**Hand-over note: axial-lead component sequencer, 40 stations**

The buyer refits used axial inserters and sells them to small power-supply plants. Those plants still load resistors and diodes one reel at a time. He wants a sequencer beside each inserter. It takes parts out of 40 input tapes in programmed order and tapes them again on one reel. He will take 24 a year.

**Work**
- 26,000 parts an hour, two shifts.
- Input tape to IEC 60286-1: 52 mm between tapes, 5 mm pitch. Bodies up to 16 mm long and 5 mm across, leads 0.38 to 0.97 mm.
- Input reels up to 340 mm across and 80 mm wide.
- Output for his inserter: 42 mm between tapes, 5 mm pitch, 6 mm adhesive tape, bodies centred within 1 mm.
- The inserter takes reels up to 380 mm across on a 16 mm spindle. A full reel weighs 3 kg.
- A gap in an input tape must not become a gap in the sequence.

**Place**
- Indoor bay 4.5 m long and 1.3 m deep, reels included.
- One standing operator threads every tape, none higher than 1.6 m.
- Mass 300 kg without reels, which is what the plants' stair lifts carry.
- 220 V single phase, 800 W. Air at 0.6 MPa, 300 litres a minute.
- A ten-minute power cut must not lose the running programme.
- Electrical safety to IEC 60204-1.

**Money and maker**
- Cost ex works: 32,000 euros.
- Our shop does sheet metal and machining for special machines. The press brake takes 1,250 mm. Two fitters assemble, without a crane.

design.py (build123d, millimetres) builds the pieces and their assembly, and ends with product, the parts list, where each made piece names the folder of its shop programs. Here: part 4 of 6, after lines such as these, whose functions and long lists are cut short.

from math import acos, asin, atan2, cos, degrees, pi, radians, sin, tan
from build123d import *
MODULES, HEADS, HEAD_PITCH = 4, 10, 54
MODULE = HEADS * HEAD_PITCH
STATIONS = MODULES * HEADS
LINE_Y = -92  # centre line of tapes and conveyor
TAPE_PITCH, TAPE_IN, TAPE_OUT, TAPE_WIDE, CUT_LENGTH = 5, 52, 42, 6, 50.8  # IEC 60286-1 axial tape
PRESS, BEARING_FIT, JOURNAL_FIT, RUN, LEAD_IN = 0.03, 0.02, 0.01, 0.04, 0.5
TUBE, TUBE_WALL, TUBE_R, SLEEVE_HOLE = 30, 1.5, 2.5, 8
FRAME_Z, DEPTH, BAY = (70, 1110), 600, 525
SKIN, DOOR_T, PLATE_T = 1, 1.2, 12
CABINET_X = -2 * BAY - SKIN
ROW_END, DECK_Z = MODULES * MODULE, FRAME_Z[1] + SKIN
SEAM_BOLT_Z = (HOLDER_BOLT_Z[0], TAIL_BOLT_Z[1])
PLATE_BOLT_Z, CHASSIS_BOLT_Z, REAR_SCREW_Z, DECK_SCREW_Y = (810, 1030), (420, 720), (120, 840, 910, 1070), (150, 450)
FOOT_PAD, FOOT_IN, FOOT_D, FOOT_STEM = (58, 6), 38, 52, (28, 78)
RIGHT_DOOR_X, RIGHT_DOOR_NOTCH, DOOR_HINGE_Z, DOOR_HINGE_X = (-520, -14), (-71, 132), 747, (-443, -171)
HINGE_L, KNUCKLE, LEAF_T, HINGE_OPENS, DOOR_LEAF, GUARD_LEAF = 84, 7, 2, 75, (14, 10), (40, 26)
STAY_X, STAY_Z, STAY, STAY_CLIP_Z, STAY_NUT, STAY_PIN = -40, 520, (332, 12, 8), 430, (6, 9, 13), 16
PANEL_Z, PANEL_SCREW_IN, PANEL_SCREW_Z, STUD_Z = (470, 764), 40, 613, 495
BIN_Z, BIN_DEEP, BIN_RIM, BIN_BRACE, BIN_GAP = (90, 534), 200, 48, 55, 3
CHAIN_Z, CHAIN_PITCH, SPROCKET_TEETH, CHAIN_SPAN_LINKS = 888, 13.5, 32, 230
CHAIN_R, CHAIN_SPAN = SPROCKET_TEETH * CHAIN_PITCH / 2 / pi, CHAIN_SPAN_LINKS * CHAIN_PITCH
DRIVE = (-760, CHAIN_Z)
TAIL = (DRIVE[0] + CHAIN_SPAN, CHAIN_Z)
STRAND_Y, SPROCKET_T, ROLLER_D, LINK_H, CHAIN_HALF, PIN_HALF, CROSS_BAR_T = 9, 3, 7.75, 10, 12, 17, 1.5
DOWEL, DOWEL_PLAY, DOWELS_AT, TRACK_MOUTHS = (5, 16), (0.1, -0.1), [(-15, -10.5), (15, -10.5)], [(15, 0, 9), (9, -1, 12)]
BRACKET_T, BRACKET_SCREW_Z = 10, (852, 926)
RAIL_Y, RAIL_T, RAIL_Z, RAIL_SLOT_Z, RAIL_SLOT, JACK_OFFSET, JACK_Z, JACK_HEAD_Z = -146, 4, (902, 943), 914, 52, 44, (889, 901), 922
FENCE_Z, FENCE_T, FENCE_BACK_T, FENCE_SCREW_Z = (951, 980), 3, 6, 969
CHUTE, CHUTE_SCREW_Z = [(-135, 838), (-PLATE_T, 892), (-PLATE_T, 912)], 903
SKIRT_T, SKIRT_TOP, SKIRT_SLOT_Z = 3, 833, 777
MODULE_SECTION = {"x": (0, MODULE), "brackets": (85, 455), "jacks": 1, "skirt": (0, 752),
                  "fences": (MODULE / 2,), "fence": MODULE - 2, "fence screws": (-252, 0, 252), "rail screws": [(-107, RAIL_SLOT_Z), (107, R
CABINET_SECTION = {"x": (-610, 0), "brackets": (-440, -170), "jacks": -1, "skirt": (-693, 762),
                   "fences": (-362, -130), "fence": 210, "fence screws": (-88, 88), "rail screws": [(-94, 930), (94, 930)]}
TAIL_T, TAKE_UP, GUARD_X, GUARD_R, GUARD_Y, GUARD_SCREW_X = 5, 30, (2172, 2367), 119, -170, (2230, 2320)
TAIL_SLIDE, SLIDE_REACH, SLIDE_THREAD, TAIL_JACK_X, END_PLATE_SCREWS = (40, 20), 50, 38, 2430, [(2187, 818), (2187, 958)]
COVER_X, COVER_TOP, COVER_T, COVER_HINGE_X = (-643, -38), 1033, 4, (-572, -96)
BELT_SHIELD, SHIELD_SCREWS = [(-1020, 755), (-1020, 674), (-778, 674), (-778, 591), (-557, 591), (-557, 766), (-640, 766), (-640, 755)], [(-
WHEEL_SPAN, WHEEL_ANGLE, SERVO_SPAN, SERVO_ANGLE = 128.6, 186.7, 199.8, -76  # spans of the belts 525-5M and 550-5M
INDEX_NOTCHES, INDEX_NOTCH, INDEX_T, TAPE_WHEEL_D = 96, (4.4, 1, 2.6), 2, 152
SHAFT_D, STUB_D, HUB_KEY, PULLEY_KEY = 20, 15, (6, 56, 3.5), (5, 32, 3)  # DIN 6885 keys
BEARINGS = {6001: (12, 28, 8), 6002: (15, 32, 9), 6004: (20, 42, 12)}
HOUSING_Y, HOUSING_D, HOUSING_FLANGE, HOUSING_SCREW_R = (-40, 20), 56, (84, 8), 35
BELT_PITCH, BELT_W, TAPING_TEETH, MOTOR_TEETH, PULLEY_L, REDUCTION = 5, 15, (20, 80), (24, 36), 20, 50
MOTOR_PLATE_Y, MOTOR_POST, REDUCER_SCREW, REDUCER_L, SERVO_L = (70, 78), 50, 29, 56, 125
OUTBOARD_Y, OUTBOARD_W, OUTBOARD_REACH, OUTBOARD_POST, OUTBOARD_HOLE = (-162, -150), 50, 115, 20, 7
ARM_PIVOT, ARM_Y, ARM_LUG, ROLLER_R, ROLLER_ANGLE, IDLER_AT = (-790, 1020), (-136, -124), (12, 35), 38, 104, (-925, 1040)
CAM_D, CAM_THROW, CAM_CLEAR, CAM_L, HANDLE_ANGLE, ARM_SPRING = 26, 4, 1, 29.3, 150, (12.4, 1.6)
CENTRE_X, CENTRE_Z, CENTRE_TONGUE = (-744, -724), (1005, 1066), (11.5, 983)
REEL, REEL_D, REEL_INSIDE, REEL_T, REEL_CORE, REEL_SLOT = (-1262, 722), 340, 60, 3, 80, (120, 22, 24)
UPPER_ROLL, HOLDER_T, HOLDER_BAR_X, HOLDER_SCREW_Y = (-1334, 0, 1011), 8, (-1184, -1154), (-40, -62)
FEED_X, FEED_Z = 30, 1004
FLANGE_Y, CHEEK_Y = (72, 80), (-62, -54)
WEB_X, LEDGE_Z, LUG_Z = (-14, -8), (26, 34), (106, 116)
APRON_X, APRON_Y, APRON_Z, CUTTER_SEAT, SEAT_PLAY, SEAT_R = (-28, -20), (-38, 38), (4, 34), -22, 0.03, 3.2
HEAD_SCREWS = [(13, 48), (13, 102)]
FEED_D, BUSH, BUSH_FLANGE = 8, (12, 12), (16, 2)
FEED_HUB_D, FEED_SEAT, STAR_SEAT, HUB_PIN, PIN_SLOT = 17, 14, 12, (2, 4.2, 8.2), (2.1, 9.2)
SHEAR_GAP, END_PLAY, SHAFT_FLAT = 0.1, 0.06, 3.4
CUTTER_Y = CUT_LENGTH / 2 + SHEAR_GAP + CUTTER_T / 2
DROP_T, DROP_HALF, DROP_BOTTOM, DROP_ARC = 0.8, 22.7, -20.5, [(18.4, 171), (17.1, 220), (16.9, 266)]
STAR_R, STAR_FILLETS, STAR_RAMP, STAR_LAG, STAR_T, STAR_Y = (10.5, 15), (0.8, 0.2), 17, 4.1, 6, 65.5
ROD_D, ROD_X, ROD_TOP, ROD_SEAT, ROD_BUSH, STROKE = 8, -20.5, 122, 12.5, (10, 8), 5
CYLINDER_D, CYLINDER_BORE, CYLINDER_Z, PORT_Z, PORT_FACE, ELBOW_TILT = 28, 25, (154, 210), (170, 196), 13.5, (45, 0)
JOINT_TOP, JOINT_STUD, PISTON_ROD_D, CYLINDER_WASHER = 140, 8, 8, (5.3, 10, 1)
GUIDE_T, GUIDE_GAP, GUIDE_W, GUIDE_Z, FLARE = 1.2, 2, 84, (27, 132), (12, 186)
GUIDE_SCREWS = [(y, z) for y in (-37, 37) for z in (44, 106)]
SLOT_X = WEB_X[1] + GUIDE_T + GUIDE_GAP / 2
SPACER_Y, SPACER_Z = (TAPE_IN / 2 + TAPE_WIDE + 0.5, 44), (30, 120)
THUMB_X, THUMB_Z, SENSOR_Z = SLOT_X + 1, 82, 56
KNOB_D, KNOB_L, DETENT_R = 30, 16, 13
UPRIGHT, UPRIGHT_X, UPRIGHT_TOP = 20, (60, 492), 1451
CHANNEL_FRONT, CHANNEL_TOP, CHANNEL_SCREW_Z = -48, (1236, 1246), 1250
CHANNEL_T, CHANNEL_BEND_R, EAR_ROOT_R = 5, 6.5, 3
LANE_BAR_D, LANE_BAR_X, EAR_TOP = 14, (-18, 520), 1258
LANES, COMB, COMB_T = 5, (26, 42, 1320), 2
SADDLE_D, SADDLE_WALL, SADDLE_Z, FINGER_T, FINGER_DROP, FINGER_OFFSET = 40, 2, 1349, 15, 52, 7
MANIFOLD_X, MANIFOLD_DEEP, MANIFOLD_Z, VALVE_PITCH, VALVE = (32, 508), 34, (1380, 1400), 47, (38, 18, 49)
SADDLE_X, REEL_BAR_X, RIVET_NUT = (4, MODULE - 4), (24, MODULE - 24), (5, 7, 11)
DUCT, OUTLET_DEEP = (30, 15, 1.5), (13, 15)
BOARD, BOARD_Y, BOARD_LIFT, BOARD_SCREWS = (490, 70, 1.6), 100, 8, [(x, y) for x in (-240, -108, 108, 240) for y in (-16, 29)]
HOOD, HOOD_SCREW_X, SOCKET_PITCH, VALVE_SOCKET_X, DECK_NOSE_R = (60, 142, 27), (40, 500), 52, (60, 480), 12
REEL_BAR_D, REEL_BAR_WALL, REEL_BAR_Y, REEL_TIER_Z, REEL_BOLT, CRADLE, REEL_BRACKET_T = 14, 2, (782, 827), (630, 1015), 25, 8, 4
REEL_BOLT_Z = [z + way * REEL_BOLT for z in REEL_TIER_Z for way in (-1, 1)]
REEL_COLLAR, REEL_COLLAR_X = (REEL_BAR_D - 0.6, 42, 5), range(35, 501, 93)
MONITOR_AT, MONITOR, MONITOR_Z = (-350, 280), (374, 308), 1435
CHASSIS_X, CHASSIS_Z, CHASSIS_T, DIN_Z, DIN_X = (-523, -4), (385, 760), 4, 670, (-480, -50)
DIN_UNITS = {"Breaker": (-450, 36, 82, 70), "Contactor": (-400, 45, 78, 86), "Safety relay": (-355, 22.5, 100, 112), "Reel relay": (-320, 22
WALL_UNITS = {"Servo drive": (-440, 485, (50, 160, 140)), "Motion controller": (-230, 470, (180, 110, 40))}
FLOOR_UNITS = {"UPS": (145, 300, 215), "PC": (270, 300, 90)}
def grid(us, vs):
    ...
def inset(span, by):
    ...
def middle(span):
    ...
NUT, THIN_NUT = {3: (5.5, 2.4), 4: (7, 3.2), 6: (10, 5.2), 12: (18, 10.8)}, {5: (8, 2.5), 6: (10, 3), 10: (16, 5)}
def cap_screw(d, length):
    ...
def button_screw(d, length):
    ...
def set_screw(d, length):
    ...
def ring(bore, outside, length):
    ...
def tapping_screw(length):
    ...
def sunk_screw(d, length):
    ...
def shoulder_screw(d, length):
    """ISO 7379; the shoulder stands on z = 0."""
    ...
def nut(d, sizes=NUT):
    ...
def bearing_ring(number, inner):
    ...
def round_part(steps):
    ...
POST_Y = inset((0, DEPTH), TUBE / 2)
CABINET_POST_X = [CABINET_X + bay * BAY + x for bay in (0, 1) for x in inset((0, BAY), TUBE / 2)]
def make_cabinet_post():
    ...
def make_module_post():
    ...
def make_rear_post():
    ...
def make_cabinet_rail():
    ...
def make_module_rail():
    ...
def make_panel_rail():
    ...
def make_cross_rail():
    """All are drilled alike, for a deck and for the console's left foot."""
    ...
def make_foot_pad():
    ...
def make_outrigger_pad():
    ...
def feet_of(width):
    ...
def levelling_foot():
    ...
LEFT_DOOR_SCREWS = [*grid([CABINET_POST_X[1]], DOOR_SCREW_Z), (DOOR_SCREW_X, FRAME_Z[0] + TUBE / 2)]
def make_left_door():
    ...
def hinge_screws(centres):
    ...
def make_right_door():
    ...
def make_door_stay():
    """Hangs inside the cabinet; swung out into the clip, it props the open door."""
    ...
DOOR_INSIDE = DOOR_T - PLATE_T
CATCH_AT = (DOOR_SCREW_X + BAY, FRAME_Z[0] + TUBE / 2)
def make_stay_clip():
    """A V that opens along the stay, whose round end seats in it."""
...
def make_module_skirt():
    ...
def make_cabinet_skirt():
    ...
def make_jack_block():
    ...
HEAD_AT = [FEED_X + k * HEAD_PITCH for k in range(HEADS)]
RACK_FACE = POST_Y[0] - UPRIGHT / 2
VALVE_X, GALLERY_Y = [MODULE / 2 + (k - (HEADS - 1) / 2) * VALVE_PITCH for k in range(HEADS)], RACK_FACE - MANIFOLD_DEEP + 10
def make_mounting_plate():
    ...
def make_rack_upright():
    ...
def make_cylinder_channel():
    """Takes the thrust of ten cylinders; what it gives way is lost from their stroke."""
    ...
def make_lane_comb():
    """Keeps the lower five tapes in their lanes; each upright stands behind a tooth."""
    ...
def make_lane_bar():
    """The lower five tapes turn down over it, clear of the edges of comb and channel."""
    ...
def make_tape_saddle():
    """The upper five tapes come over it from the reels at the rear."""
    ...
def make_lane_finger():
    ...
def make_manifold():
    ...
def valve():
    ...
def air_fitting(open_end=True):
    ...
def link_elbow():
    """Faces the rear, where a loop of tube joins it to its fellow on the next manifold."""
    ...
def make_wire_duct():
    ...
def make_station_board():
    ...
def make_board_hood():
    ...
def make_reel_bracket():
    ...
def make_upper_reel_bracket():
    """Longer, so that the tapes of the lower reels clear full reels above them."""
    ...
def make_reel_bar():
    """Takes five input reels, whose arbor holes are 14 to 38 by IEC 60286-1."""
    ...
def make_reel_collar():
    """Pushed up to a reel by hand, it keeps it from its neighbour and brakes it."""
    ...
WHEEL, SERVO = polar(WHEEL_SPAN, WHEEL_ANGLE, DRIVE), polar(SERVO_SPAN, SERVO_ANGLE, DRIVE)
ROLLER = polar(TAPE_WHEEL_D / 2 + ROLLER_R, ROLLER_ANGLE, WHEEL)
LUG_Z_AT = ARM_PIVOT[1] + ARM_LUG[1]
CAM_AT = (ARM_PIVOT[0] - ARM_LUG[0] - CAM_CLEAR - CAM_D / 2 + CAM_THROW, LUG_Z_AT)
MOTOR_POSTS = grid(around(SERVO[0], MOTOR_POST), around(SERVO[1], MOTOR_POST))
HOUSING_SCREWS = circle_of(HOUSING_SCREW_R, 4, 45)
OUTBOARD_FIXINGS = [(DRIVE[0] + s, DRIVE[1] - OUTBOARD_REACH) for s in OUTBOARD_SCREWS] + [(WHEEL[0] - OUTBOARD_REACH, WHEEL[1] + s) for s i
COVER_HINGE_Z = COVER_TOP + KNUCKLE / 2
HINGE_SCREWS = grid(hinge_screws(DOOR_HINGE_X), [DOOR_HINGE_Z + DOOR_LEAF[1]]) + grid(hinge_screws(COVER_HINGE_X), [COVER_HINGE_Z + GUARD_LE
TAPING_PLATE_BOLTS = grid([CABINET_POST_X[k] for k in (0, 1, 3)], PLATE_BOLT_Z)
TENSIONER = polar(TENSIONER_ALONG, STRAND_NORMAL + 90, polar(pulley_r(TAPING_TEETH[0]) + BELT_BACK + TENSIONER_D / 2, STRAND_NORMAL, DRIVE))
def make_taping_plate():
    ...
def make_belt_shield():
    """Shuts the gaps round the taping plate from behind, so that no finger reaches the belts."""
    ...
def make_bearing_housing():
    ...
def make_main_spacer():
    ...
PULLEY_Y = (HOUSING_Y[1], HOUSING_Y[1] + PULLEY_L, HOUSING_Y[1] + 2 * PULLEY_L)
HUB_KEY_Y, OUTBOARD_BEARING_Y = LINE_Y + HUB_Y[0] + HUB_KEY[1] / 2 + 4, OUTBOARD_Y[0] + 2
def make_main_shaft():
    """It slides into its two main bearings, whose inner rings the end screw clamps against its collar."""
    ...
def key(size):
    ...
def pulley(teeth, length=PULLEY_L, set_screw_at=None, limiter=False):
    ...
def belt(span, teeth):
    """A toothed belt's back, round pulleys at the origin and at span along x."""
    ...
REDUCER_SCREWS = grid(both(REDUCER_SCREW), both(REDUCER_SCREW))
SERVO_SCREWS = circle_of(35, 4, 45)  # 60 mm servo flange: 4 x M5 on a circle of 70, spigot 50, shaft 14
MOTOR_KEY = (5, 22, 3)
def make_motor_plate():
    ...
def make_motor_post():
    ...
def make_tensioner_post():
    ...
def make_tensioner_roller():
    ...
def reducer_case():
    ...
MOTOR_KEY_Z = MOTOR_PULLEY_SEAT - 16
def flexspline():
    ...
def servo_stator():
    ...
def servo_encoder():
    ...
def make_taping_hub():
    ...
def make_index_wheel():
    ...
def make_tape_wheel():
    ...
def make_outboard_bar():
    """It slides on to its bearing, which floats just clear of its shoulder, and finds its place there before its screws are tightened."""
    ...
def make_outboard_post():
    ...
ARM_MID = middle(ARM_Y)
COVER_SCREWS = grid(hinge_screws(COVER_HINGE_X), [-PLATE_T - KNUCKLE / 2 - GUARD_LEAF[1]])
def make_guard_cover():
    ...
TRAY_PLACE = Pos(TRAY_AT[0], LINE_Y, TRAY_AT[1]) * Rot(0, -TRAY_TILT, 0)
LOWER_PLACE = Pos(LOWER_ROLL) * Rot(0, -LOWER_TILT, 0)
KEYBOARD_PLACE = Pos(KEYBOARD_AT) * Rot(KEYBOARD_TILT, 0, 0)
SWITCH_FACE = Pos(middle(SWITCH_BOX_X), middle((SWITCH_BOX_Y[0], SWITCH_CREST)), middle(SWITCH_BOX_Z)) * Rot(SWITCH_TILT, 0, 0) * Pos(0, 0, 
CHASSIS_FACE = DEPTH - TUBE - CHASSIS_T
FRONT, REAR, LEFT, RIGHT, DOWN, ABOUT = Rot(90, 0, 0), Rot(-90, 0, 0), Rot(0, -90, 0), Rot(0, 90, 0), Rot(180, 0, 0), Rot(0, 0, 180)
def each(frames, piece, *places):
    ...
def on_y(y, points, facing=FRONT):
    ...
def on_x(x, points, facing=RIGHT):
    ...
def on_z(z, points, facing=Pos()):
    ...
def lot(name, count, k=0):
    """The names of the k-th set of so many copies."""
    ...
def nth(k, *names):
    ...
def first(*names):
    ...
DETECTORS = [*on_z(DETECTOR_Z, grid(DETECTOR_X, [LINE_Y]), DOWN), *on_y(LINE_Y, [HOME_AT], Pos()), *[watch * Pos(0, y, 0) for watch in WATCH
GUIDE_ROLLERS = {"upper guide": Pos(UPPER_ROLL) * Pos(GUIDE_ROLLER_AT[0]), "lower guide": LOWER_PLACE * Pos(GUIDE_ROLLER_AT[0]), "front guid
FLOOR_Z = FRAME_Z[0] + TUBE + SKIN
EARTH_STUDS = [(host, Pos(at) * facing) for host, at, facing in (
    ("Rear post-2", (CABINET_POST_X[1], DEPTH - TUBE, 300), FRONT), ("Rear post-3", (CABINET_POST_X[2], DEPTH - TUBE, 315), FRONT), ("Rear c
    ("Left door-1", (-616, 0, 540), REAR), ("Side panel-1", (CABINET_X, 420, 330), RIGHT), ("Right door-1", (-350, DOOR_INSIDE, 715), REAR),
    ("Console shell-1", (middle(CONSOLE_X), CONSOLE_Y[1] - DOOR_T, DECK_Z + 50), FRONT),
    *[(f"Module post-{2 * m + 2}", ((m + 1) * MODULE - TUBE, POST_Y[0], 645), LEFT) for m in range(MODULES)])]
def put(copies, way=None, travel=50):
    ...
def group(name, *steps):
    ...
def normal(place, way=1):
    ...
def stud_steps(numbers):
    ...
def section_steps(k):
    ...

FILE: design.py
def head_steps(k):
    two = lambda name: lot(name, 2, k)
    return [group(f"fork {k + 1}", put(nth(k, "Pallet fork")), put(nth(k, "Push rod"), "above")),
            group(f"feed {k + 1}", put(nth(k, "Feed hub")), put(lot("Hub pin", 3, k), "right"), put(two("Feed wheel")[:1], "front"), put(two("Feed wheel")[1:], "rear", 60), put(nth(k, "Star wheel"), "rear"), put([f"@fork {k + 1}"], "rear")),
            group(f"cylinder {k + 1}", put(nth(k, "Air cylinder", "Piston rod")), put(nth(k, "Rod nut"), "below")),
            group(f"head {k + 1}", put(nth(k, "Head body")), put(nth(k, "Flanged bush"), "rear", 20), put(two("Rod bush")[:1], "below"), put(two("Rod bush")[1:], "above"), put(nth(k, "Detent plunger"), "front"),
                  put(two("Tape guide")[:1], "right"), put(nth(k, "Refire sensor"), "left"), put(two("Edge guide"), "right"), put(two("Tape guide")[1:], "right"), put(lot("Guide screw", 4, k), "right"),
                  put([f"@feed {k + 1}"], "below", 150), put(nth(k, "Feed shaft"), "rear", 170), put(nth(k, "Feed bush"), "rear"), put(nth(k, "Feed knob", "Guide thumb screw"), "front"), put(two("Feed set screw"), "right"),
                  put(nth(k, "Leading cutter", "Trailing cutter"), "below"), put(nth(k, "Drop guide"), "left"), put(two("Cutter screw"), "left"),
                  put(nth(k, "Floating joint"), "above"), put([f"@cylinder {k + 1}"], "above"), put(two("Air elbow"), "right")),
            put([f"@head {k + 1}"], "front", 170), put(two("Head screw"), "front", 170)]


def plug_steps(name, k):
    return put(nth(2 * k, name), "left", 20), put(nth(2 * k + 1, name), "right", 20)


def reel_bar_steps(k):
    collars = lot("Reel collar", len(REEL_COLLAR_X), k)[::-1]
    return group(f"reel bar {k + 1}", put(nth(k, "Reel bar")), *plug_steps("Reel bar plug", k), *[put([c], "left", MODULE) for c in collars]), put([f"@reel bar {k + 1}"], "above")


def rack_steps(m):
    return [group(f"saddle {m + 1}", put(nth(m, "Tape saddle")), *[put([finger], "left", MODULE) for finger in lot("Lane finger", LANES, m)[::-1]], put(lot("Saddle rivet nut", 2, m), "rear"),
                  put(lot("Finger thumb screw", LANES, m), "front"), *plug_steps("Saddle plug", m)),
            group(f"valves {m + 1}", put(nth(m, "Manifold")), put(lot("Valve", HEADS, m), "above"), put(nth(2 * m - 1, "Link elbow") if m else first("Air fitting"), "left"),
                  put(nth(2 * m, "Link elbow") if m < MODULES - 1 else first("Air plug"), "right")),
            put(nth(m, "Cylinder channel"), "above"), put(lot("Cylinder washer", HEADS, m), "above"), put(lot("Cylinder screw", HEADS, m), "above"),
            put(nth(m, "Lane comb"), "above"), put(nth(m, "Lane bar"), "front"), put(lot("Channel screw", 2, m), "rear"),
            put([f"@saddle {m + 1}"], "front"), put([f"@valves {m + 1}"], "front"), put(lot("Saddle screw", 2, m) + lot("Manifold screw", 2, m), "rear"),
            put(nth(m, "Wire duct"), "above"), put(lot("Duct screw", 2, m), "above")]


def module_steps(m):
    return [put(nth(m, "Mounting plate"), "front"), put(lot("Mounting plate bolt", 4, m), "rear"),
            group(f"deck {m + 1}", put(nth(m, "Module deck")), put(lot("Board standoff", 8, m), "below")), put([f"@deck {m + 1}"], "above"),
            put(lot("Deck screw", 4, m) + nth(m, "Station board") + lot("Rack upright", 2, m), "above"), put(lot("Upright bolt", 2, m), "below"), put(lot("Board screw", 8, m), "above"),
            put(nth(m, "Board hood"), "above"), put(lot("Hood screw", 2, m), "above"),
            put(lot("Reel bracket", 2, m) + lot("Upper reel bracket", 2, m), "rear"), put(lot("Reel bracket bolt", 8, m), "rear"), put(lot("Reel bracket nut", 8, m), "front"),
            *reel_bar_steps(2 * m), *reel_bar_steps(2 * m + 1), *section_steps(m)]


def tail_side(k, way):
    return [put(copies, way) for copies in (nth(k, "Tail bearing outer ring", "Tail bearing inner ring"), nth(k + 2, "Sprocket"), lot("Sprocket screw", 4, k + 2))]


def detector_steps(*numbers):
    return [put(nth(k, name), normal(DETECTORS[k], way), travel) for k in numbers for name, way, travel in (("Detector", -1, 25), ("Sensor nut", 1, 10))]

def drive_steps():
    steps = [put(first("Taping plate"), "front"), put(lot("Taping plate bolt", 6) + first("Belt shield"), "rear"), put(lot("Shield screw", 3), "rear"), *section_steps(MODULES),
             group("home", put(["Sensor arm-4"]), *detector_steps(2)), put(["@home"], "front"), put(["Sensor arm screw-4"], "rear", 30),
             group("drive sprockets", put(first("Sprocket hub")), put(["Sprocket-1"], "front"), put(["Sprocket-2"], "rear"), put(lot("Sprocket screw", 4), "front"), put(lot("Sprocket screw", 4, 1), "rear")),
             group("taping wheel", put(first("Taping hub")), *[put(lot(name, count, k), way) for k, way in enumerate(("front", "rear")) for name, count in (("Index wheel", 1), ("Tape wheel", 1), ("Wheel screw", 4))])]
    for k in (0, 1):
        steps += [group(f"spindle {k + 1}", put(nth(k, "Bearing housing")), put(nth(2 * k, "Main bearing outer ring", "Main bearing inner ring"), "front"), put(nth(k, "Main spacer"), "rear"),
                        put(nth(2 * k + 1, "Main bearing outer ring", "Main bearing inner ring"), "rear")),
                  put([f"@spindle {k + 1}"], "rear"), put(lot("Housing screw", 4, k), "rear")]
    for k, wheels in enumerate(("drive sprockets", "taping wheel")):
        steps += [group(f"shaft {k + 1}", put(nth(k, "Main shaft")), put(nth(k, "Hub key"), "right"), put([f"@{wheels}"], "front", 120), put(nth(k, "Hub set screw"), "right"),
                        put(nth(k, "Outboard bearing outer ring", "Outboard bearing inner ring"), "front"))]
    return steps + [
        group("both shafts", put(["@shaft 1"]), put(["@shaft 2"], "left")), put(["@both shafts"], "front", 120), put(lot("Pulley key", 2), "right", 20),
        put(first("Taping pinion pulley", "Taping wheel pulley"), "rear"), {"put": first("Taping belt"), "in_place": "threaded"}, put(first("Drive pulley"), "rear"), put(lot("End washer", 2), "rear"), put(lot("End screw", 2), "rear"),
        group("tensioner", put(first("Tensioner post")), put(first("Tensioner roller"), "rear"), put(first("Tensioner pin"), "rear")), put(["@tensioner"], "rear"), *[put(first(name), "front", 25) for name in ("Tensioner washer", "Tensioner screw")],
        put(lot("Motor post", 4), "rear"), put(lot("Motor post screw", 4), "front"),
        group("servo", put(first("Servo stator", "Servo rotor", "Servo encoder")), put(first("Wave generator"), "front")),
        group("main drive", put(first("Reducer case", "Flexspline")), put(["@servo"], "rear"), put(lot("Servo screw", 4), "rear", 130), put(first("Motor plate"), "front", 60), put(lot("Reducer screw", 4), "front"),
              put(first("Motor key"), "right", 15), put(first("Motor pulley"), "front"), put(first("Motor set screw"), "right", 20)),
        put(["@main drive"], "rear"), {"put": first("Motor belt"), "in_place": "threaded"}, put(lot("Motor plate screw", 4), "rear"),
        put(["Side panel-3"], "right"), put(first("Tail plate"), "right"), put(lot("Tail bolt", 2) + lot("Side bolt", 4, 1), "right"), put(lot("Side nut", 6, 1), "left"),
        put(first("Tail slide", "Tail jack"), "rear"), put(first("Tail axle") + lot("Tail jack screw", 2), "front"), put(first("Tension screw"), "right", 70),
        group("tail sprockets", put(first("Tail hub")), *tail_side(0, "front"), put(first("Tail spacer"), "rear"), *tail_side(1, "rear")),
        put(["@tail sprockets"], "front"), put(["End washer-3", "Tail end plate-1"], "front"), put(["End screw-3", *lot("End plate screw", 2)], "front"),
        {"put": first("Chain"), "in_place": "threaded"}, *[put(nth(k, "Carrier"), normal(place), 4) for k, place in enumerate(CARRIER_PLACES)],
        group("tail guard", put(first("Tail guard band")), put(first("Tail guard face"), "front")), put(["@tail guard"], "front", 180), put(lot("Guard screw", 2), "above"), put(lot("Guard screw", 2, 1), "below")]


def taping_steps():
    return [put(lot("Outboard post", 2), "front", 150), put(lot("Outboard screw", 4, 1), "rear", 30), put(lot("Stripper", 2), "above", 20), put(lot("Stripper screw", 4), "below", 70),
            put(lot("Outboard bar", 2), "front"), put(lot("Outboard screw", 4), "front"),
            *[group(f"lift rail {k + 1}", put(nth(k, "Lift rail")), put(first(name), way), put(lot("Lift rail screw", 2, k), way)) for k, (name, way) in enumerate((("Ramp side", "front"), ("Rear ramp side", "rear")))],
            put(lot("Ramp standoff", 3), "above"), put(["@lift rail 2"], "above", 80), put(["Ramp-2"], "above"), put(lot("Ramp spacer", 3), "above"), put(["@lift rail 1"], "above", 80), put(["Ramp-1"], "above"),
            put(lot("Ramp screw", 3), "front", 130),
            group("centring unit", put(first("Centring block")), put(first("Front leaf", "Rear leaf"), "right"), put(lot("Leaf screw", 4), "right"), put(["Spring seat screw-2"], "left")),
            put(["@centring unit"], "above", 140), put(first("Pivot post", "Cam post", "Idler post"), "front", 130), put(lot("Post screw", 5), "rear", 30), put(["Tape idler-2"], "front"), put(["Idler screw-2"], "front", 90),
            group("roller", put(first("Roller core")), put(["Roller tyre-1"], "front"), put(["Roller tyre-2"], "rear")),
            group("arm", put(first("Pressure arm")), put(first("Arm sleeve", "Tape idler"), "rear"), put(first("Idler screw"), "rear", 90), put(["@roller"], "rear"), put(first("Roller axle"), "rear", 80), put(["Spring seat screw-1"], "right")),
            put(["@arm"], "above", 120), put(first("Arm pivot screw"), "front"), put(first("Arm spring"), "above"),
            group("cam", put(first("Lift cam")), put(first("Lift handle"), [cos(radians(HANDLE_ANGLE)), 0, sin(radians(HANDLE_ANGLE))])), put(["@cam"], "front"), put(first("Cam wave washer"), "front"), put(first("Cam pivot screw"), "front"),
            group("upper watch", put(["Watch arm-1"]), *detector_steps(3, 4)), put(first("Cable bush"), "front"), put(first("Watch spacer"), "front"), put(["@upper watch"], "front"),
            group("lower watch", put(["Watch arm-2"]), *detector_steps(5, 6), put(first("Sensor plate"), "rear"), put(first("Watch screw"), "rear"), put(["Cable bush-2"], "front")), put(["@lower watch"], "front"), put(lot("Sensor plate screw", 2), "front"),
            put(lot("Sensor arm", 3), "front"), put([*lot("Sensor arm screw", 3), "Sensor arm screw-5"], "rear", 30), *detector_steps(0, 1), put(first("Guard switch"), "above"), put(nth(len(DETECTORS), "Sensor nut"), "above")]


def reel_steps():
    steps = [group("left side", put(["Side panel-1"]), *stud_steps([5])), put(["@left side"], "left"), put(first("Lower mount"), "left"), put(first("Lower bracket"), "left"), put(lot("Side bolt", 4) + lot("Holder bolt", 2), "left", 72), put(lot("Side nut", 6), "right"), put(["Grommet-6", "Grommet-7"], "left"),
             group("left door", put(first("Left door")), *stud_steps([4])), put(["@left door"], "front"), put(lot("Door screw", 3), "front"),
             group("reel drive", put(first("Reel arm")), put(first("Gearmotor", "Gearmotor shaft"), "rear"), put(lot("Gearmotor screw", 4) + first("Deflector"), "front"), put(first("Reel spindle") + lot("Deflector screw", 2), "front"), put(first("Spindle set screw"), "right")),
             put(["@reel drive"], "left", 80), put(first("Reel post"), "front"), put(lot("Reel post screw", 2), "front"),
             group("reel", put(first("Reel core")), put(["Reel flange-1"], "front"), put(["Reel flange-2"], "rear")),
             *[put(copies, "front", 130) for copies in (["Felt washer-2"], ["@reel"], ["Felt washer-1"], first("Pressure disc"), first("Reel spring"), first("Reel nut"))],
             put(first("Holder bar"), "front"), put(lot("Holder bar screw", 2), "rear"), put(first("Holder arm"), "above"), put(lot("Holder arm screw", 2), "above"),
             put(["Holder arm-2"], normal(LOWER_PLACE)), put(lot("Holder foot screw", 2), normal(LOWER_PLACE, -1))]
    for k, place in enumerate((Pos(), LOWER_PLACE)):
        steps += [put(nth(k, "Drag washer"), normal(place)),
                  group(f"turntable {k + 1}", put(nth(k, "Roll hub")), put(nth(k, "Platter"), normal(place, -1)), put(lot("Platter screw", 3, k), normal(place, -1))),
                  put([f"@turntable {k + 1}"], normal(place)), put(nth(k, "Roll pin"), normal(place), 100), put(nth(k, "Pin nut"), normal(place, -1), 20), put(nth(k, "Tape roll"), normal(place), 70)]
    for k, place in enumerate(GUIDE_ROLLERS.values()):
        steps += [put(nth(k, "Guide roller"), normal(place)), put(nth(k, "Guide roller pin"), normal(place), 75), put(nth(k + 2, "Pin nut"), normal(place, -1), 20)]
    return steps + [group("tray", put(first("Tray block")), put(first("Tape tray"), normal(TRAY_PLACE)), put(lot("Tray screw", 2), normal(TRAY_PLACE))),
                    put(first("Tray arm"), "front"), put(lot("Tray arm screw", 2), "front"), put(["@tray"], "front"), put(first("Tray pivot screw"), "rear")]


MODULE_POST_X = [m * MODULE + x for m in range(MODULES) for x in inset((0, MODULE), TUBE / 2)]
FRONT_SLEEVES = TAPING_PLATE_BOLTS + grid(MODULE_POST_X, PLATE_BOLT_Z) + grid(MODULE_POST_X[::4] + MODULE_POST_X[3::4], [STUD_Z])
REAR_SLEEVES = grid(CABINET_POST_X[2:], CHASSIS_BOLT_Z) + grid(MODULE_POST_X, REEL_BOLT_Z)


def sleeve_joins():
    """Each bolt through a tube has a sleeve, so that it does not crush the walls."""
    xs = CABINET_POST_X + MODULE_POST_X
    posts = dict(zip(POST_Y, (lot("Cabinet post", 4) + lot("Module post", 2 * MODULES), lot("Rear post", len(xs)))))
    hosts = {"Seam": [posts[y][n] for n in range(1, len(xs) - 1) for y, _ in grid(POST_Y, SEAM_BOLT_Z)], "Side": [posts[y][n] for n in (0, -1) for y, _ in SIDE_BOLTS],
             "Front": [posts[POST_Y[0]][xs.index(x)] for x, _ in FRONT_SLEEVES], "Rear": [posts[POST_Y[1]][xs.index(x)] for x, _ in REAR_SLEEVES],
             "Rail": [lot("Module rail", 4, m)[1] for m in range(MODULES) for _ in UPRIGHT_X]}
    return [[f"{kind} sleeve-{n + 1}", tube, "press"] for kind, tubes in hosts.items() for n, tube in enumerate(tubes)]


def inner_steps():
    """What goes into the open frames."""
    leftward = [CABINET_X - TUBE, 0, 0]
    return [put(lot("Front sleeve", len(FRONT_SLEEVES)), "front"), put(lot("Rear sleeve", len(REAR_SLEEVES)), "rear"), put(lot("Side sleeve", 2 * len(SIDE_BOLTS)), "left"), put(lot("Rail sleeve", 2 * MODULES), "above"),
            {"put": lot("Cabinet floor", 2), "path": [[0, 0, 30], leftward]}, put(lot("Floor screw", 8) + first(*FLOOR_UNITS), "above"), put(lot("Unit screw", 4), "above"),
            group("chassis", put(first("Power chassis")), put(first("DIN rail", "Earth bar", *WALL_UNITS), "front"), *[put(first(name), "right", 450) for name in DIN_UNITS], put(lot("Chassis screw", 6) + lot("Earth screw", 2), "front"),
                  put(lot("Earth bar washer", 2), "rear"), put(lot("Earth bar nut", 2), "rear")),
            {"put": ["@chassis"], "path": [[0, -60, 0], leftward]}, put(lot("Chassis bolt", 4), "rear"), {"put": lot("Chassis nut", 4), "path": [[0, -200, 0], leftward]},
            put(lot("Recessed panel", 2), "front"), put(lot("Panel screw", 6) + lot("Bin stud", 4), "front"), put(lot("Stud bolt", 4), "front"), put(lot("Stud nut", 4), "rear")]


def electric_steps():
    return [group("cabinet deck", put(first("Cabinet deck")), *stud_steps([7])), put(["@cabinet deck"], "above"), put(lot("Deck screw", 4, MODULES) + lot("Grommet", 3), "above"),
            group("buttons", put(first("Button plate")), put(lot("Green button", 2) + first("Red button", "Stop button", "Key switch"), "front"), put(lot("Ring nut M16", 6)[2:] + ["Ring nut M22-2"], "rear")),
            group("console", put(first("Console shell")), *stud_steps([8]), put(["Console side-1"], "left"), put(["Console side-2"], "right"), put(["Grommet-4"], "above"), put(["Grommet-5"], "front"), put(["@buttons"], "front"), put(lot("Button plate screw", 2), "front")),
            group("switch box", put(first("Switch box")), put(["Switch box side-1"], "left"), put(["Switch box side-2"], "right"),
                  put(lot("Station switch", STATIONS), normal(SWITCH_FACE)), put(lot("Ring nut M10", STATIONS), normal(SWITCH_FACE, -1), 20)),
            group("stand", put(first("Keyboard stand")), put(first("Keyboard ledge"), normal(KEYBOARD_PLACE)), put(lot("Ledge screw", 2), normal(KEYBOARD_PLACE)), put(lot("Ledge nut", 2), normal(KEYBOARD_PLACE, -1))),
            put(["@stand"], "above"), put(["@console"], "above"), put(["@switch box"], "above"), put(lot("Console screw", 10), "above"),
            put(first("Monitor", "Monitor screen", "Monitor neck", "Monitor foot"), "above"), put(first("Keyboard"), normal(KEYBOARD_PLACE)), put(first("Mouse"), "above"),
            group("inlet", put(first("Inlet panel")), put(first("Fan"), "front"), put(first("Main switch", "Air unit") + lot("Gland", 2), "rear"), put(lot("Ring nut M16", 2) + first("Ring nut M22"), "front"),
                  put(lot("Inlet screw", 6) + first("Panel earth screw"), "rear"), put(nth(len(EARTH_STUDS), "Earth washer"), "front"), put(nth(len(EARTH_STUDS), "Earth nut"), "front")),
            *[group(f"rear cover {k + 1}", put(nth(k, "Rear cover")), *stud_steps([2 + k])) for k in (0, 1)],
            put(["@inlet"], "rear"), put(["@rear cover 1"], "rear"), put(["@rear cover 2"], "rear"), put(lot("Rear screw", 16), "rear")]


def cover_steps():
    steps = []
    for k in (0, 1):
        steps += [group(f"bin {k + 1}", put(nth(k, "Bin front")), put(lot("Bin end", 2, k) + nth(k, "Bin brace"), "rear", BIN_DEEP), put(nth(k, "Bin back"), "rear")),
                  {"put": [f"@bin {k + 1}"], "path": [[0, 0, 16], [0, -60, 0]]}]
    hinges = lambda kind: [put(nth(k, f"{kind} hinge leaf", f"{kind} hinge"), "front" if kind == "Door" else "above") for k in (0, 1)]
    return steps + [put(first("Stay rivet nut"), "left"), put(first("Door stay", "Door catch"), "front"), put(first("Stay pivot screw"), "left"), put(first("Catch screw"), "front"),
                    group("door", put(first("Right door")), put(first("Stay clip"), "rear"), *stud_steps([6]), *hinges("Door"), put(lot("Leaf bolt", 4), "front"), put(lot("Leaf nut", 4), "rear")),
                    group("guard", put(first("Guard cover")), *hinges("Guard"), put(lot("Leaf bolt", 4, 1), "above"), put(lot("Leaf nut", 4, 1), "below")),
                    put(["@door"], "front"), put(["@guard"], "above", 100), put(lot("Hinge screw", 8), "front")]


if __name__ == "__main__":
    cabinet_bays, modules = [Pos(CABINET_X + k * BAY) for k in (0, 1)], [Pos(k * MODULE) for k in range(MODULES)]
    bays = [*[(bay, BAY) for bay in cabinet_bays], *[(module, MODULE) for module in modules]]
    heads = [module * Pos(x, LINE_Y, FEED_Z) for module in modules for x in HEAD_AT]
    sections = [*[(module, MODULE_SECTION) for module in modules], (Pos(), CABINET_SECTION)]
    bins = modules[::2]
    drive, wheel, servo, tail, reel = [Pos(x, 0, z) for x, z in (DRIVE, WHEEL, SERVO, TAIL, REEL)]
    shafts, line = [drive, wheel], Pos(0, LINE_Y, 0)
    outboards = [drive * Rot(0, -90, 0), wheel]
    holders = [Pos(UPPER_ROLL), LOWER_PLACE]
    runs = [Pos(0, LINE_Y, CHAIN_Z + CHAIN_R), Pos(0, LINE_Y, CHAIN_Z - CHAIN_R) * DOWN]
    reducer, motor = [servo * Pos(0, y, 0) * REAR for y in (MOTOR_PLATE_Y[1], MOTOR_PLATE_Y[1] + REDUCER_L)]
    roller, cam = Pos(ROLLER[0], LINE_Y, ROLLER[1]), Pos(CAM_AT[0] - CAM_THROW, ARM_Y[1], CAM_AT[1]) * FRONT
    lug_face, saddle = Pos(ARM_PIVOT[0] + ARM_LUG[0], ARM_MID, LUG_Z_AT), Pos(0, RACK_FACE - SADDLE_D / 2, SADDLE_Z)
    arm_spring = CENTRE_X[0] - ARM_PIVOT[0] - ARM_LUG[0]
    fingers = [saddle * Pos(x + FINGER_OFFSET) for x in HEAD_AT[::2]]
    door_hinges, guard_hinges = [on_y(-PLATE_T - KNUCKLE / 2, grid(xs, [z]), Pos()) for xs, z in ((DOOR_HINGE_X, DOOR_HINGE_Z), (COVER_HINGE_X, COVER_HINGE_Z))]
    door_leaf_bolts = grid(hinge_screws(DOOR_HINGE_X), [DOOR_HINGE_Z - DOOR_LEAF[1]])
    monitor, chassis = Pos(*MONITOR_AT, MONITOR_Z), Pos(0, CHASSIS_FACE, DIN_Z)
    posts_of = lambda width: inset((0, width), TUBE / 2)
    faces = lambda half: (Pos(0, -half, 0) * FRONT, Pos(0, half, 0) * REAR)
    ends = lambda xs: (Pos(xs[0]) * LEFT, Pos(xs[1]) * RIGHT)
    in_bays = lambda piece, places: [bay * place * piece for bay, width in bays for place in places(width)]
    in_sections = lambda piece, places: [frame * place * piece for frame, section in sections for place in places(section)]
    seams = [(CABINET_X + BAY, 0), (0, SKIN), *[(k * MODULE, 0) for k in range(1, MODULES)]]
    tapper, m6_nut, m6x20, m6x25, m6x40, m5x16 = tapping_screw(9.5), nut(6), cap_screw(6, 20), cap_screw(6, 25), cap_screw(6, 40), cap_screw(5, 16)

    assembly = Compound(children=[
        *each(cabinet_bays, make_cabinet_post(), *on_z(0, grid(posts_of(BAY), POST_Y[:1]))),  # Cabinet post
        *each(modules, make_module_post(), *on_z(0, grid(posts_of(MODULE), POST_Y[:1]))),  # Module post
        *in_bays(make_rear_post(), lambda width: on_z(0, grid(posts_of(width), POST_Y[1:]), ABOUT)),  # Rear post
        *each(cabinet_bays, make_cabinet_rail(), *on_x(0, grid(POST_Y, inset(FRAME_Z, TUBE / 2)), Pos())),  # Cabinet rail
        *each(modules, make_module_rail(), *on_x(0, grid(POST_Y, inset(FRAME_Z, TUBE / 2)), Pos())),  # Module rail
        *each(modules, make_panel_rail(), Pos(0, POST_Y[0], PANEL_SCREW_Z)),  # Panel rail
        *in_bays(make_cross_rail(), lambda width: on_y(0, grid(posts_of(width), inset(FRAME_Z, TUBE / 2)), Pos())),  # Cross rail
        *in_bays(make_foot_pad(), lambda width: [Pos(x, y, FRAME_Z[0]) * Rot(0, 0, 90 * k) for k, (x, y) in enumerate([(0, 0), (width, 0), (width, DEPTH), (0, DEPTH)]) if y or width == BAY]),  # Foot pad
        *each(modules, make_outrigger_pad(), Pos(0, 0, FRAME_Z[0]), Pos(MODULE, 0, FRAME_Z[0] - FOOT_PAD[1]) * Rot(0, 180, 0)),  # Outrigger pad
        *in_bays(levelling_foot(), lambda width: on_z(0, feet_of(width))),  # Levelling foot
        *in_bays(nut(12), lambda width: on_z(FRAME_Z[0] - FOOT_PAD[1], feet_of(width), DOWN)),  # Foot nut
        *each([Pos(x - TUBE - gap) for x, gap in seams], cap_screw(6, 70), *on_x(0, grid(POST_Y, SEAM_BOLT_Z), LEFT)),  # Seam bolt
        *each([Pos(x + TUBE) for x, _ in seams], m6_nut, *on_x(0, grid(POST_Y, SEAM_BOLT_Z))),  # Seam nut
        *each([Pos(at) for x, gap in seams for at in (x - TUBE - gap, x)], sleeve := ring(6.5, SLEEVE_HOLE + 2 * PRESS, TUBE), *on_x(0, grid(POST_Y, SEAM_BOLT_Z))),  # Seam sleeve
        *each([Pos(CABINET_X), Pos(ROW_END - TUBE)], sleeve, *on_x(0, SIDE_BOLTS)),  # Side sleeve
        *each(on_y(TUBE, FRONT_SLEEVES), sleeve),  # Front sleeve
        *each(on_y(DEPTH, REAR_SLEEVES), sleeve),  # Rear sleeve
        *each(modules, sleeve, *on_z(FRAME_Z[1] - TUBE, grid(UPRIGHT_X, POST_Y[:1]))),  # Rail sleeve
        *each([Pos(x) for x in (CABINET_X - SKIN, -SKIN, ROW_END)], make_side_panel()),  # Side panel
        *each(on_x(CABINET_X - SKIN, SIDE_BOLTS[2:], LEFT) + on_x(ROW_END + SKIN, SIDE_BOLTS[:2] + SIDE_BOLTS[4:]), button_screw(6, 40)),  # Side bolt
        *each(on_x(CABINET_X + TUBE, SIDE_BOLTS) + on_x(ROW_END - TUBE, SIDE_BOLTS, LEFT), m6_nut),  # Side nut
        make_left_door(),  # Left door-1
        *each(on_y(-DOOR_T, LEFT_DOOR_SCREWS), tapper),  # Door screw
        make_right_door(),  # Right door-1
        Pos(STAY_X, DOOR_INSIDE, STAY_CLIP_Z) * make_stay_clip(),  # Stay clip-1
        Pos(STAY_X, POST_Y[0], STAY_Z) * make_door_stay(),  # Door stay-1
        (stay_pivot := Pos(CABINET_POST_X[3] - TUBE / 2, POST_Y[0], STAY_Z)) * RIGHT * ring(*STAY_NUT),  # Stay rivet nut-1
        stay_pivot * LEFT * shoulder_screw(8, STAY_PIN),  # Stay pivot screw-1
        *each(on_y(0, [CATCH_AT]), door_catch()),  # Door catch
        *each(on_y(-3, [CATCH_AT]), tapper),  # Catch screw
        *each(door_hinges, hinge_fixed(DOOR_LEAF)),  # Door hinge
        *each(door_hinges, hinge_moving(DOOR_LEAF, 0)),  # Door hinge leaf
        make_guard_cover(),  # Guard cover-1
        *each(guard_hinges, hinge_fixed(GUARD_LEAF)),  # Guard hinge
        *each(guard_hinges, hinge_moving(GUARD_LEAF, 90)),  # Guard hinge leaf
        *each(on_y(-PLATE_T - LEAF_T, HINGE_SCREWS), button_screw(3, 10)),  # Hinge screw
        *each(on_y(-PLATE_T - LEAF_T, door_leaf_bolts) + on_z(COVER_TOP + LEAF_T, COVER_SCREWS), button_screw(3, 10)),  # Leaf bolt
        *each(on_y(DOOR_T - PLATE_T, door_leaf_bolts, REAR) + on_z(COVER_TOP - COVER_T, COVER_SCREWS, DOWN), nut(3)),  # Leaf nut
        *each(bins, make_recessed_panel()),  # Recessed panel
        *each(bins, tapper, *on_y(-SKIN, grid(PANEL_X, [PANEL_SCREW_Z]))),  # Panel screw
        *each(bins, make_bin_stud(), *on_y(-SKIN, grid(STUD_X, [STUD_Z]))),  # Bin stud
        *each(bins, cap_screw(6, 45), *on_y(-SKIN - BIN_STUD[2], grid(STUD_X, [STUD_Z]))),  # Stud bolt
        *each(bins, m6_nut, *on_y(TUBE, grid(STUD_X, [STUD_Z]), REAR)),  # Stud nut
        *each(bins, make_bin_front()),  # Bin front
        *each(bins, make_bin_back()),  # Bin back
        *each(bins, make_bin_end(), *[Pos(x, (BIN_BACK - BIN_DEEP) / 2, 0) * turn for x, turn in zip(BIN_X, (Pos(), ABOUT))]),  # Bin end
        *each(bins, make_bin_brace(), Pos(MODULE)),  # Bin brace
        *each(modules, make_module_deck(), Pos(0, 0, FRAME_Z[1])),  # Module deck
        Pos(0, 0, FRAME_Z[1]) * make_cabinet_deck(),  # Cabinet deck-1
        *each([m * p for m in modules for p in on_z(DECK_Z, deck_screws(MODULE))] + on_z(DECK_Z, grid(CABINET_POST_X[::3], DECK_SCREW_Y)), tapper),  # Deck screw
        *each(cabinet_bays, make_cabinet_floor(), Pos(0, 0, FLOOR_Z - SKIN)),  # Cabinet floor
        *each(cabinet_bays, tapper, *on_z(FLOOR_Z, deck_screws(BAY))),  # Floor screw
        *each(cabinet_bays, make_rear_cover()),  # Rear cover
        make_inlet_panel(),  # Inlet panel-1
        *each(on_y(DEPTH + SKIN, grid(CABINET_POST_X, REAR_SCREW_Z[:2]), REAR) + on_y(DEPTH + 2, grid(CABINET_POST_X, REAR_SCREW_Z[2:]), REAR), tapper),  # Rear screw
        *each(modules, make_reel_bracket(), *(bracket_places := [[Pos(x, DEPTH, z) * Rot(0, turn, 0) for x, turn in zip(posts_of(MODULE), (0, 180))] for z in REEL_TIER_Z])[0]),  # Reel bracket
        *each(modules, make_upper_reel_bracket(), *bracket_places[1]),  # Upper reel bracket
        *each(modules, m6x40, *on_y(DEPTH + REEL_BRACKET_T, grid(posts_of(MODULE), REEL_BOLT_Z), REAR)),  # Reel bracket bolt
        *each(modules, m6_nut, *on_y(DEPTH - TUBE, grid(posts_of(MODULE), REEL_BOLT_Z))),  # Reel bracket nut
        *each(modules, make_reel_bar(), *(cradles := [Pos(0, y, z + CRADLE + REEL_BAR_D / 2 / sin(radians(45))) for y, z in zip(REEL_BAR_Y, REEL_TIER_Z)])),  # Reel bar
        *each(modules, round_part([(REEL_BAR_D - 2 * REEL_BAR_WALL + 0.08, -12, 0), (REEL_BAR_D, 0, 3)]), *[cradle * end for cradle in cradles for end in ends(REEL_BAR_X)]),  # Reel bar plug
        *each(modules, make_reel_collar(), *[cradle * Pos(x) * RIGHT for cradle in cradles for x in REEL_COLLAR_X]),  # Reel collar

        *each(modules, make_mounting_plate()),  # Mounting plate
        *each(modules, m6x40, *on_y(TUBE, grid(posts_of(MODULE), PLATE_BOLT_Z), REAR)),  # Mounting plate bolt
        make_taping_plate(),  # Taping plate-1
        *each(on_y(TUBE, TAPING_PLATE_BOLTS, REAR), m6x40),  # Taping plate bolt
        make_belt_shield(),  # Belt shield-1
        *each(on_y(SKIN, SHIELD_SCREWS, REAR), button_screw(4, 6)),  # Shield screw
        *in_sections(make_track_bracket(), lambda s: [Pos(x) for x in s["brackets"]]),  # Track bracket
        *in_sections(cap_screw(5, 25), lambda s: on_y(0, grid(s["brackets"], BRACKET_SCREW_Z), REAR)),  # Bracket screw
        *each(modules, make_module_track(), *runs),  # Module track
        *each(runs, make_cabinet_track()),  # Cabinet track
        *each([Pos(x - 1 - DOWEL[1] / 2) * run for x in (*range(MODULE, ROW_END, MODULE), 0) for run in runs], round_part([(DOWEL[0], 0, DOWEL[1])]), *on_x(0, DOWELS_AT)),  # Track dowel
        *each(modules, make_module_lead_guide(), runs[0]),  # Module lead guide
        runs[0] * make_cabinet_lead_guide(),  # Cabinet lead guide-1
        *in_sections(sunk_screw(4, 20), lambda s: [run * Pos(x, 0, TRACK_FLOOR - 0.32) for run in runs for x in s["brackets"]]),  # Track screw
        *each(modules, make_module_chute()),  # Module chute
        make_cabinet_chute(),  # Cabinet chute-1
        *in_sections(button_screw(4, 10), lambda s: on_y(-PLATE_T - SKIN, grid(thirds(s, 40), [CHUTE_SCREW_Z]))),  # Chute screw
        *each(modules, make_module_skirt()),  # Module skirt
        make_cabinet_skirt(),  # Cabinet skirt-1
        *in_sections(cap_screw(5, 12), lambda s: on_y(-PLATE_T - SKIRT_T, grid(s["brackets"], [SKIRT_SLOT_Z]))),  # Skirt screw
        *each(modules, make_module_front_rail()),  # Module front rail
        make_cabinet_front_rail(),  # Cabinet front rail-1
        *in_sections(button_screw(5, 12), lambda s: on_y(RAIL_Y - RAIL_T, grid(s["brackets"], [RAIL_SLOT_Z]))),  # Rail screw
        *each(modules, make_module_fence_carrier(), *map(Pos, MODULE_SECTION["fences"])),  # Module fence carrier
        *each(map(Pos, CABINET_SECTION["fences"]), make_cabinet_fence_carrier()),  # Cabinet fence carrier
        *each(modules, make_module_fence(), *map(Pos, MODULE_SECTION["fences"])),  # Module fence
        *each(map(Pos, CABINET_SECTION["fences"]), make_cabinet_fence()),  # Cabinet fence
        *in_sections(cap_screw(5, 10), lambda s: [Pos(x) * p for x in s["fences"] for p in on_y(RAIL_Y - RAIL_T, s["rail screws"]) + on_y(RAIL_Y - FENCE_T, grid(s["fence screws"], [FENCE_SCREW_Z]))]),  # Fence screw
        *in_sections(make_jack_block(), jacks := lambda s: [Pos(x, 0, middle(JACK_Z)) * Rot(0, turn, 0) for x, turn in zip(s["brackets"], (0, 180)[::s["jacks"]])]),  # Jack block
        *in_sections(cap_screw(4, 20), lambda s: [j * Pos(-BRACKET_T / 2, JACK_FIXING[0], 0) * LEFT for j in jacks(s)]),  # Jack block screw
        *in_sections(round_part([(5, -35, 0), (20, 0, 4)]), lambda s: on_z(JACK_HEAD_Z, grid(jacks_of(s), [RAIL_Y - RAIL_T / 2]))),  # Jack screw
        drive * line * chain(),  # Chain-1
        *each([drive * line], make_carrier(), *CARRIER_PLACES),  # Carrier
        *each([drive * line, tail * line], make_sprocket(), *faces(SPROCKET_SEAT)),  # Sprocket
        *each([hub * line * face for hub in (drive, tail) for face in faces(SPROCKET_SEAT + SPROCKET_T)], cap_screw(4, 10), *on_z(0, HUB_SCREWS)),  # Sprocket screw
        drive * line * REAR * make_sprocket_hub(),  # Sprocket hub-1
        make_tail_plate(),  # Tail plate-1
        *each(on_x(ROW_END + SKIN + TAIL_T, SIDE_BOLTS[2:4]), cap_screw(6, 45)),  # Tail bolt
        tail * line * REAR * make_tail_axle(),  # Tail axle-1
        tail * line * REAR * make_tail_hub(),  # Tail hub-1
        tail * line * REAR * make_tail_spacer(),  # Tail spacer-1
        *each(tail_bearings := [tail * line * Pos(0, y, 0) * REAR for y in TAIL_BEARING_Y], bearing_ring(6002, True)),  # Tail bearing inner ring
        *each(tail_bearings, bearing_ring(6002, False)),  # Tail bearing outer ring
        tail * Pos(0, TAIL_FACE + TAIL_T, 0) * make_tail_slide(),  # Tail slide-1
        Pos(TAIL_JACK_X, TAIL_FACE + TAIL_T, CHAIN_Z) * make_tail_jack(),  # Tail jack-1
        *each(on_y(TAIL_FACE, TAIL_JACK_SCREWS), m6x20),  # Tail jack screw
        Pos(TAIL_JACK_X + 8, TAIL_FACE + TAIL_T + TAIL_SLIDE[1] / 2, CHAIN_Z) * RIGHT * cap_screw(8, 55),  # Tension screw-1
        Pos(GUARD_X[1], 0, CHAIN_Z) * make_tail_guard_face(),  # Tail guard face-1
        Pos(GUARD_X[1], 0, CHAIN_Z) * make_tail_guard_band(),  # Tail guard band-1
        make_tail_end_plate(),  # Tail end plate-1
        *each(on_y(TAIL_FACE - DOOR_T, END_PLATE_SCREWS), button_screw(5, 8)),  # End plate screw
        *each([Pos(x, TAIL_FACE - 20, CHAIN_Z) * turn * Pos(0, 0, GUARD_R) for turn in (Pos(), DOWN) for x in GUARD_SCREW_X], button_screw(5, 8)),  # Guard screw

        *each(heads, make_head_body()),  # Head body
        *each(heads, flanged_bush(), REAR),  # Flanged bush
        *each(heads, ring(FEED_D, BUSH[0] + PRESS, BUSH[1]), Pos(0, FLANGE_Y[0], 0) * REAR),  # Feed bush
        *each(heads, make_feed_shaft(), REAR),  # Feed shaft
        *each(heads, make_feed_hub(), REAR),  # Feed hub
        *each(heads, round_part([(HUB_PIN[0], 0, HUB_PIN[2] - HUB_PIN[1])]), *on_x(HUB_PIN[1], grid(HUB_PIN_Y, [0]))),  # Hub pin
        *each(heads, make_feed_wheel(), *faces(WHEEL_INSIDE)),  # Feed wheel
        *each(heads, set_screw(4, 5), *on_x(SHAFT_FLAT + 5, grid(FEED_FLATS, [0]))),  # Feed set screw
        *each(heads, make_star_wheel(), star := Pos(0, STAR_Y, 0)),  # Star wheel
        *each(heads, make_pallet_fork(), star),  # Pallet fork
        *each(heads, make_push_rod(), rod := star * Pos(ROD_X)),  # Push rod
        *each(heads, ring(ROD_D, ROD_BUSH[0] + PRESS, ROD_BUSH[1]), *[rod * Pos(0, 0, z) for z in (LEDGE_Z[0], LUG_Z[1] - ROD_BUSH[1])]),  # Rod bush
        *each(heads, floating_joint(), rod),  # Floating joint

        *each(heads, make_feed_knob(), Pos(0, KNOB_FACE, 0) * REAR),  # Feed knob
        *each(heads, ball_plunger(), Pos(DETENT_R, KNOB_FACE, 0) * FRONT),  # Detent plunger
        *each(heads, make_leading_cutter(), Pos(0, -CUTTER_Y, 0)),  # Leading cutter
        *each(heads, make_trailing_cutter(), Pos(0, CUTTER_Y, 0)),  # Trailing cutter
        *each(heads, make_drop_guide()),  # Drop guide
        *each(heads, button_screw(4, 16), *on_x(APRON_X[0] - DROP_T, CUTTER_SCREWS, LEFT)),  # Cutter screw
        *each(heads, make_tape_guide(), Pos(SLOT_X) * ABOUT, Pos(SLOT_X)),  # Tape guide
        *each(heads, make_edge_guide(), Pos(SLOT_X) * ABOUT, Pos(SLOT_X)),  # Edge guide
        *each(heads, button_screw(3, 10), *on_x(SLOT_X + GUIDE_GAP / 2 + GUIDE_T, GUIDE_SCREWS)),  # Guide screw
        *each(heads, thumb_screw(), Pos(THUMB_X, -SPACER_Y[1] - THUMB_REACH, THUMB_Z) * FRONT),  # Guide thumb screw
        *each(heads, part_sensor(), Pos(WEB_X[0], 0, SENSOR_Z)),  # Refire sensor
        *each(heads, m5x16, *on_y(FLANGE_Y[0], HEAD_SCREWS)),  # Head screw
        *each(heads, air_cylinder(), rod),  # Air cylinder
        *each(heads, piston_rod(), rod),  # Piston rod
        *each(heads, nut(5, THIN_NUT), rod * Pos(0, 0, JOINT_TOP)),  # Rod nut
        *each(heads, air_elbow(), *[rod * Pos(PORT_FACE, 0, z) * Rot(-tilt, 0, 0) for z, tilt in zip(PORT_Z, ELBOW_TILT)]),  # Air elbow
        *each(heads, ring(*CYLINDER_WASHER), hanger := rod * Pos(0, 0, CYLINDER_Z[1] + CHANNEL_T)),  # Cylinder washer
        *each(heads, cap_screw(5, 14), hanger * Pos(0, 0, CYLINDER_WASHER[2])),  # Cylinder screw

        *each(modules, make_rack_upright(), *on_z(0, uprights := grid(UPRIGHT_X, POST_Y[:1]))),  # Rack upright
        *each(modules, cap_screw(6, 45), *on_z(FRAME_Z[1] - TUBE, uprights, DOWN)),  # Upright bolt
        *each(modules, make_cylinder_channel()),  # Cylinder channel
        *each(modules, make_lane_comb()),  # Lane comb
        *each(modules, make_lane_bar(), Pos(0, RACK_FACE - CHANNEL_T - COMB_T - LANE_BAR_D / 2, CHANNEL_SCREW_Z)),  # Lane bar
        *each(modules, cap_screw(5, 35), *on_y(RACK_FACE + UPRIGHT, grid(UPRIGHT_X, [CHANNEL_SCREW_Z]), REAR)),  # Channel screw
        *each(modules, make_tape_saddle(), saddle),  # Tape saddle
        *each(modules, round_part([(SADDLE_D - 2 * SADDLE_WALL + 0.08, -12, 0), (SADDLE_D, 0, 3)]), *[saddle * end for end in ends(SADDLE_X)]),  # Saddle plug
        *each(modules, ring(*RIVET_NUT), *on_y(RACK_FACE, grid(UPRIGHT_X, [SADDLE_Z]))),  # Saddle rivet nut
        *each(modules, cap_screw(5, 25), *on_y(RACK_FACE + UPRIGHT, grid(UPRIGHT_X, [SADDLE_Z]), REAR)),  # Saddle screw
        *each(modules, make_lane_finger(), *fingers),  # Lane finger
        *each(modules, thumb_screw(), *[f * Pos(0, -SADDLE_D / 2 - THUMB_REACH, 0) * FRONT for f in fingers]),  # Finger thumb screw
        *each(modules, make_manifold()),  # Manifold
        *each(modules, cap_screw(5, 30), *on_y(RACK_FACE + UPRIGHT, grid(UPRIGHT_X, [middle(MANIFOLD_Z)]), REAR)),  # Manifold screw
        *each(modules, valve(), *on_z(MANIFOLD_Z[1], grid(VALVE_X, [GALLERY_Y]))),  # Valve
        (mouths := [m * Pos(0, GALLERY_Y, middle(MANIFOLD_Z)) * end for m in modules for end in ends(MANIFOLD_X)])[0] * air_fitting(),  # Air fitting-1
        *each(mouths[1:-1], link_elbow()),  # Link elbow
        mouths[-1] * air_fitting(False),  # Air plug-1
        *each(modules, make_wire_duct(), Pos(0, POST_Y[0], UPRIGHT_TOP)),  # Wire duct
        *each(modules, button_screw(4, 10), *on_z(UPRIGHT_TOP + DUCT[2], uprights)),  # Duct screw
        *each(modules, make_station_board(), Pos(MODULE / 2, BOARD_Y, FRAME_Z[1] + BOARD_LIFT)),  # Station board
        *each(modules, ring(3, 4.2, BOARD_LIFT), *on_z(FRAME_Z[1], BOARD_AT)),  # Board standoff
        *each(modules, button_screw(3, 6), *on_z(FRAME_Z[1] + BOARD_LIFT + BOARD[2], BOARD_AT)),  # Board screw
        *each(modules, make_board_hood(), Pos(0, 0, DECK_Z)),  # Board hood
        *each(modules, tapper, *on_z(DECK_Z + SKIN, grid(HOOD_SCREW_X, [HOOD[1] + 10]))),  # Hood screw

        *each(shafts, make_bearing_housing(), REAR),  # Bearing housing
        *each(shafts, m6x20, *on_y(HOUSING_FLANGE[1], HOUSING_SCREWS, REAR)),  # Housing screw
        *each(shafts, bearing_ring(6004, False), *(main_bearings := [Pos(0, y, 0) * REAR for y in (HOUSING_Y[0], HOUSING_Y[1] - BEARINGS[6004][2])])),  # Main bearing outer ring
        *each(shafts, bearing_ring(6004, True), *main_bearings),  # Main bearing inner ring
        *each(shafts, make_main_shaft(), REAR),  # Main shaft
        *each(shafts, make_main_spacer(), REAR),  # Main spacer
        *each(shafts, key(HUB_KEY), Pos(SHAFT_D / 2 - HUB_KEY[2], HUB_KEY_Y, 0) * REAR),  # Hub key
        *each(shafts, set_screw(5, 8), line * Pos(KEY_TOP + 8, HUB_SET_SCREW, 0) * RIGHT),  # Hub set screw
        *each(shafts, key(PULLEY_KEY), Pos(STUB_D / 2 - PULLEY_KEY[2], PULLEY_Y[1], 0) * REAR),  # Pulley key
        drive * Pos(0, PULLEY_Y[0], 0) * REAR * pulley(TAPING_TEETH[0]),  # Taping pinion pulley-1
        wheel * Pos(0, PULLEY_Y[0], 0) * REAR * pulley(TAPING_TEETH[1], 2 * PULLEY_L, limiter=True),  # Taping wheel pulley-1
        drive * Pos(0, middle(PULLEY_Y[:2]), 0) * Rot(0, -WHEEL_ANGLE, 0) * belt(WHEEL_SPAN, TAPING_TEETH),  # Taping belt-1
        (tensioner := on_y(0, [TENSIONER], REAR)[0]) * make_tensioner_post(),  # Tensioner post-1
        tensioner * Pos(0, 0, PULLEY_Y[0]) * make_tensioner_roller(),  # Tensioner roller-1
        tensioner * Pos(0, 0, PULLEY_Y[0]) * shoulder_screw(8, PULLEY_L),  # Tensioner pin-1
        *each(on_y(-PLATE_T, [TENSIONER]), large_washer := ring(6.4, 18, 1.6)),  # Tensioner washer
        *each(on_y(-PLATE_T - 1.6, [TENSIONER]), m6x20),  # Tensioner screw
        drive * Pos(0, PULLEY_Y[1], 0) * REAR * pulley(MOTOR_TEETH[1]),  # Drive pulley-1
        servo * Pos(0, PULLEY_Y[1], 0) * REAR * pulley(MOTOR_TEETH[0], set_screw_at=PULLEY_L / 2),  # Motor pulley-1
        drive * Pos(0, middle(PULLEY_Y[1:]), 0) * Rot(0, -SERVO_ANGLE, 0) * belt(SERVO_SPAN, MOTOR_TEETH[::-1]),  # Motor belt-1
        *each(shaft_ends := [*[s * Pos(0, PULLEY_Y[2], 0) * REAR for s in shafts], tail * line * faces(TAIL_HUB_HALF)[0]], large_washer),  # End washer
        *each(shaft_ends, cap_screw(6, 16), Pos(0, 0, 1.6)),  # End screw
        *each(on_y(0, MOTOR_POSTS, REAR), make_motor_post()),  # Motor post
        *each(on_y(-PLATE_T, MOTOR_POSTS), button_screw(6, 25)),  # Motor post screw
        servo * Pos(0, MOTOR_PLATE_Y[0], 0) * REAR * make_motor_plate(),  # Motor plate-1
        *each(on_y(MOTOR_PLATE_Y[1], MOTOR_POSTS, REAR), m6x20),  # Motor plate screw
        reducer * reducer_case(),  # Reducer case-1
        reducer * flexspline(),  # Flexspline-1
        motor * Pos(0, 0, -28) * ring(14, 47.9, 18),  # Wave generator-1
        *each([servo], m5x16, *on_y(MOTOR_PLATE_Y[0], REDUCER_SCREWS)),  # Reducer screw
        reducer * Pos(STUB_D / 2 - MOTOR_KEY[2], 0, MOTOR_KEY_Z) * key(MOTOR_KEY),  # Motor key-1
        servo * Pos(STUB_D / 2 - MOTOR_KEY[2] + MOTOR_KEY[0] + 5, middle(PULLEY_Y[1:]), 0) * RIGHT * set_screw(4, 5),  # Motor set screw-1
        motor * servo_stator(),  # Servo stator-1
        motor * round_part([(14.01, -29, -9), (14, -9, 14.1), (31.4, 14.1, 83.9), (14, 83.9, SERVO_L - 29)]),  # Servo rotor-1
        motor * servo_encoder(),  # Servo encoder-1
        *each([motor], m5x16, *on_z(7, SERVO_SCREWS)),  # Servo screw
        wheel * line * REAR * make_taping_hub(),  # Taping hub-1
        *each([wheel * line], make_index_wheel(), *[Pos(0, y, 0) * FRONT for y in (-WHEEL_SEAT, WHEEL_SEAT + INDEX_T)]),  # Index wheel
        *each([wheel * line], make_tape_wheel(), *faces(TAPE_OUT / 2)),  # Tape wheel
        *each([wheel * line * face for face in faces(TAPE_OUT / 2 + TAPE_WIDE)], button_screw(4, 16), *on_z(0, HUB_SCREWS)),  # Wheel screw
        *each(outboards, make_outboard_post()),  # Outboard post
        *each(outboards, make_outboard_bar()),  # Outboard bar
        *each(on_y(OUTBOARD_Y[0], OUTBOARD_FIXINGS) + on_y(0, OUTBOARD_FIXINGS, REAR), button_screw(6, 25)),  # Outboard screw
        *each(shafts, bearing_ring(6001, False), Pos(0, OUTBOARD_BEARING_Y, 0) * REAR),  # Outboard bearing outer ring
        *each(shafts, bearing_ring(6001, True), Pos(0, OUTBOARD_BEARING_Y, 0) * REAR),  # Outboard bearing inner ring
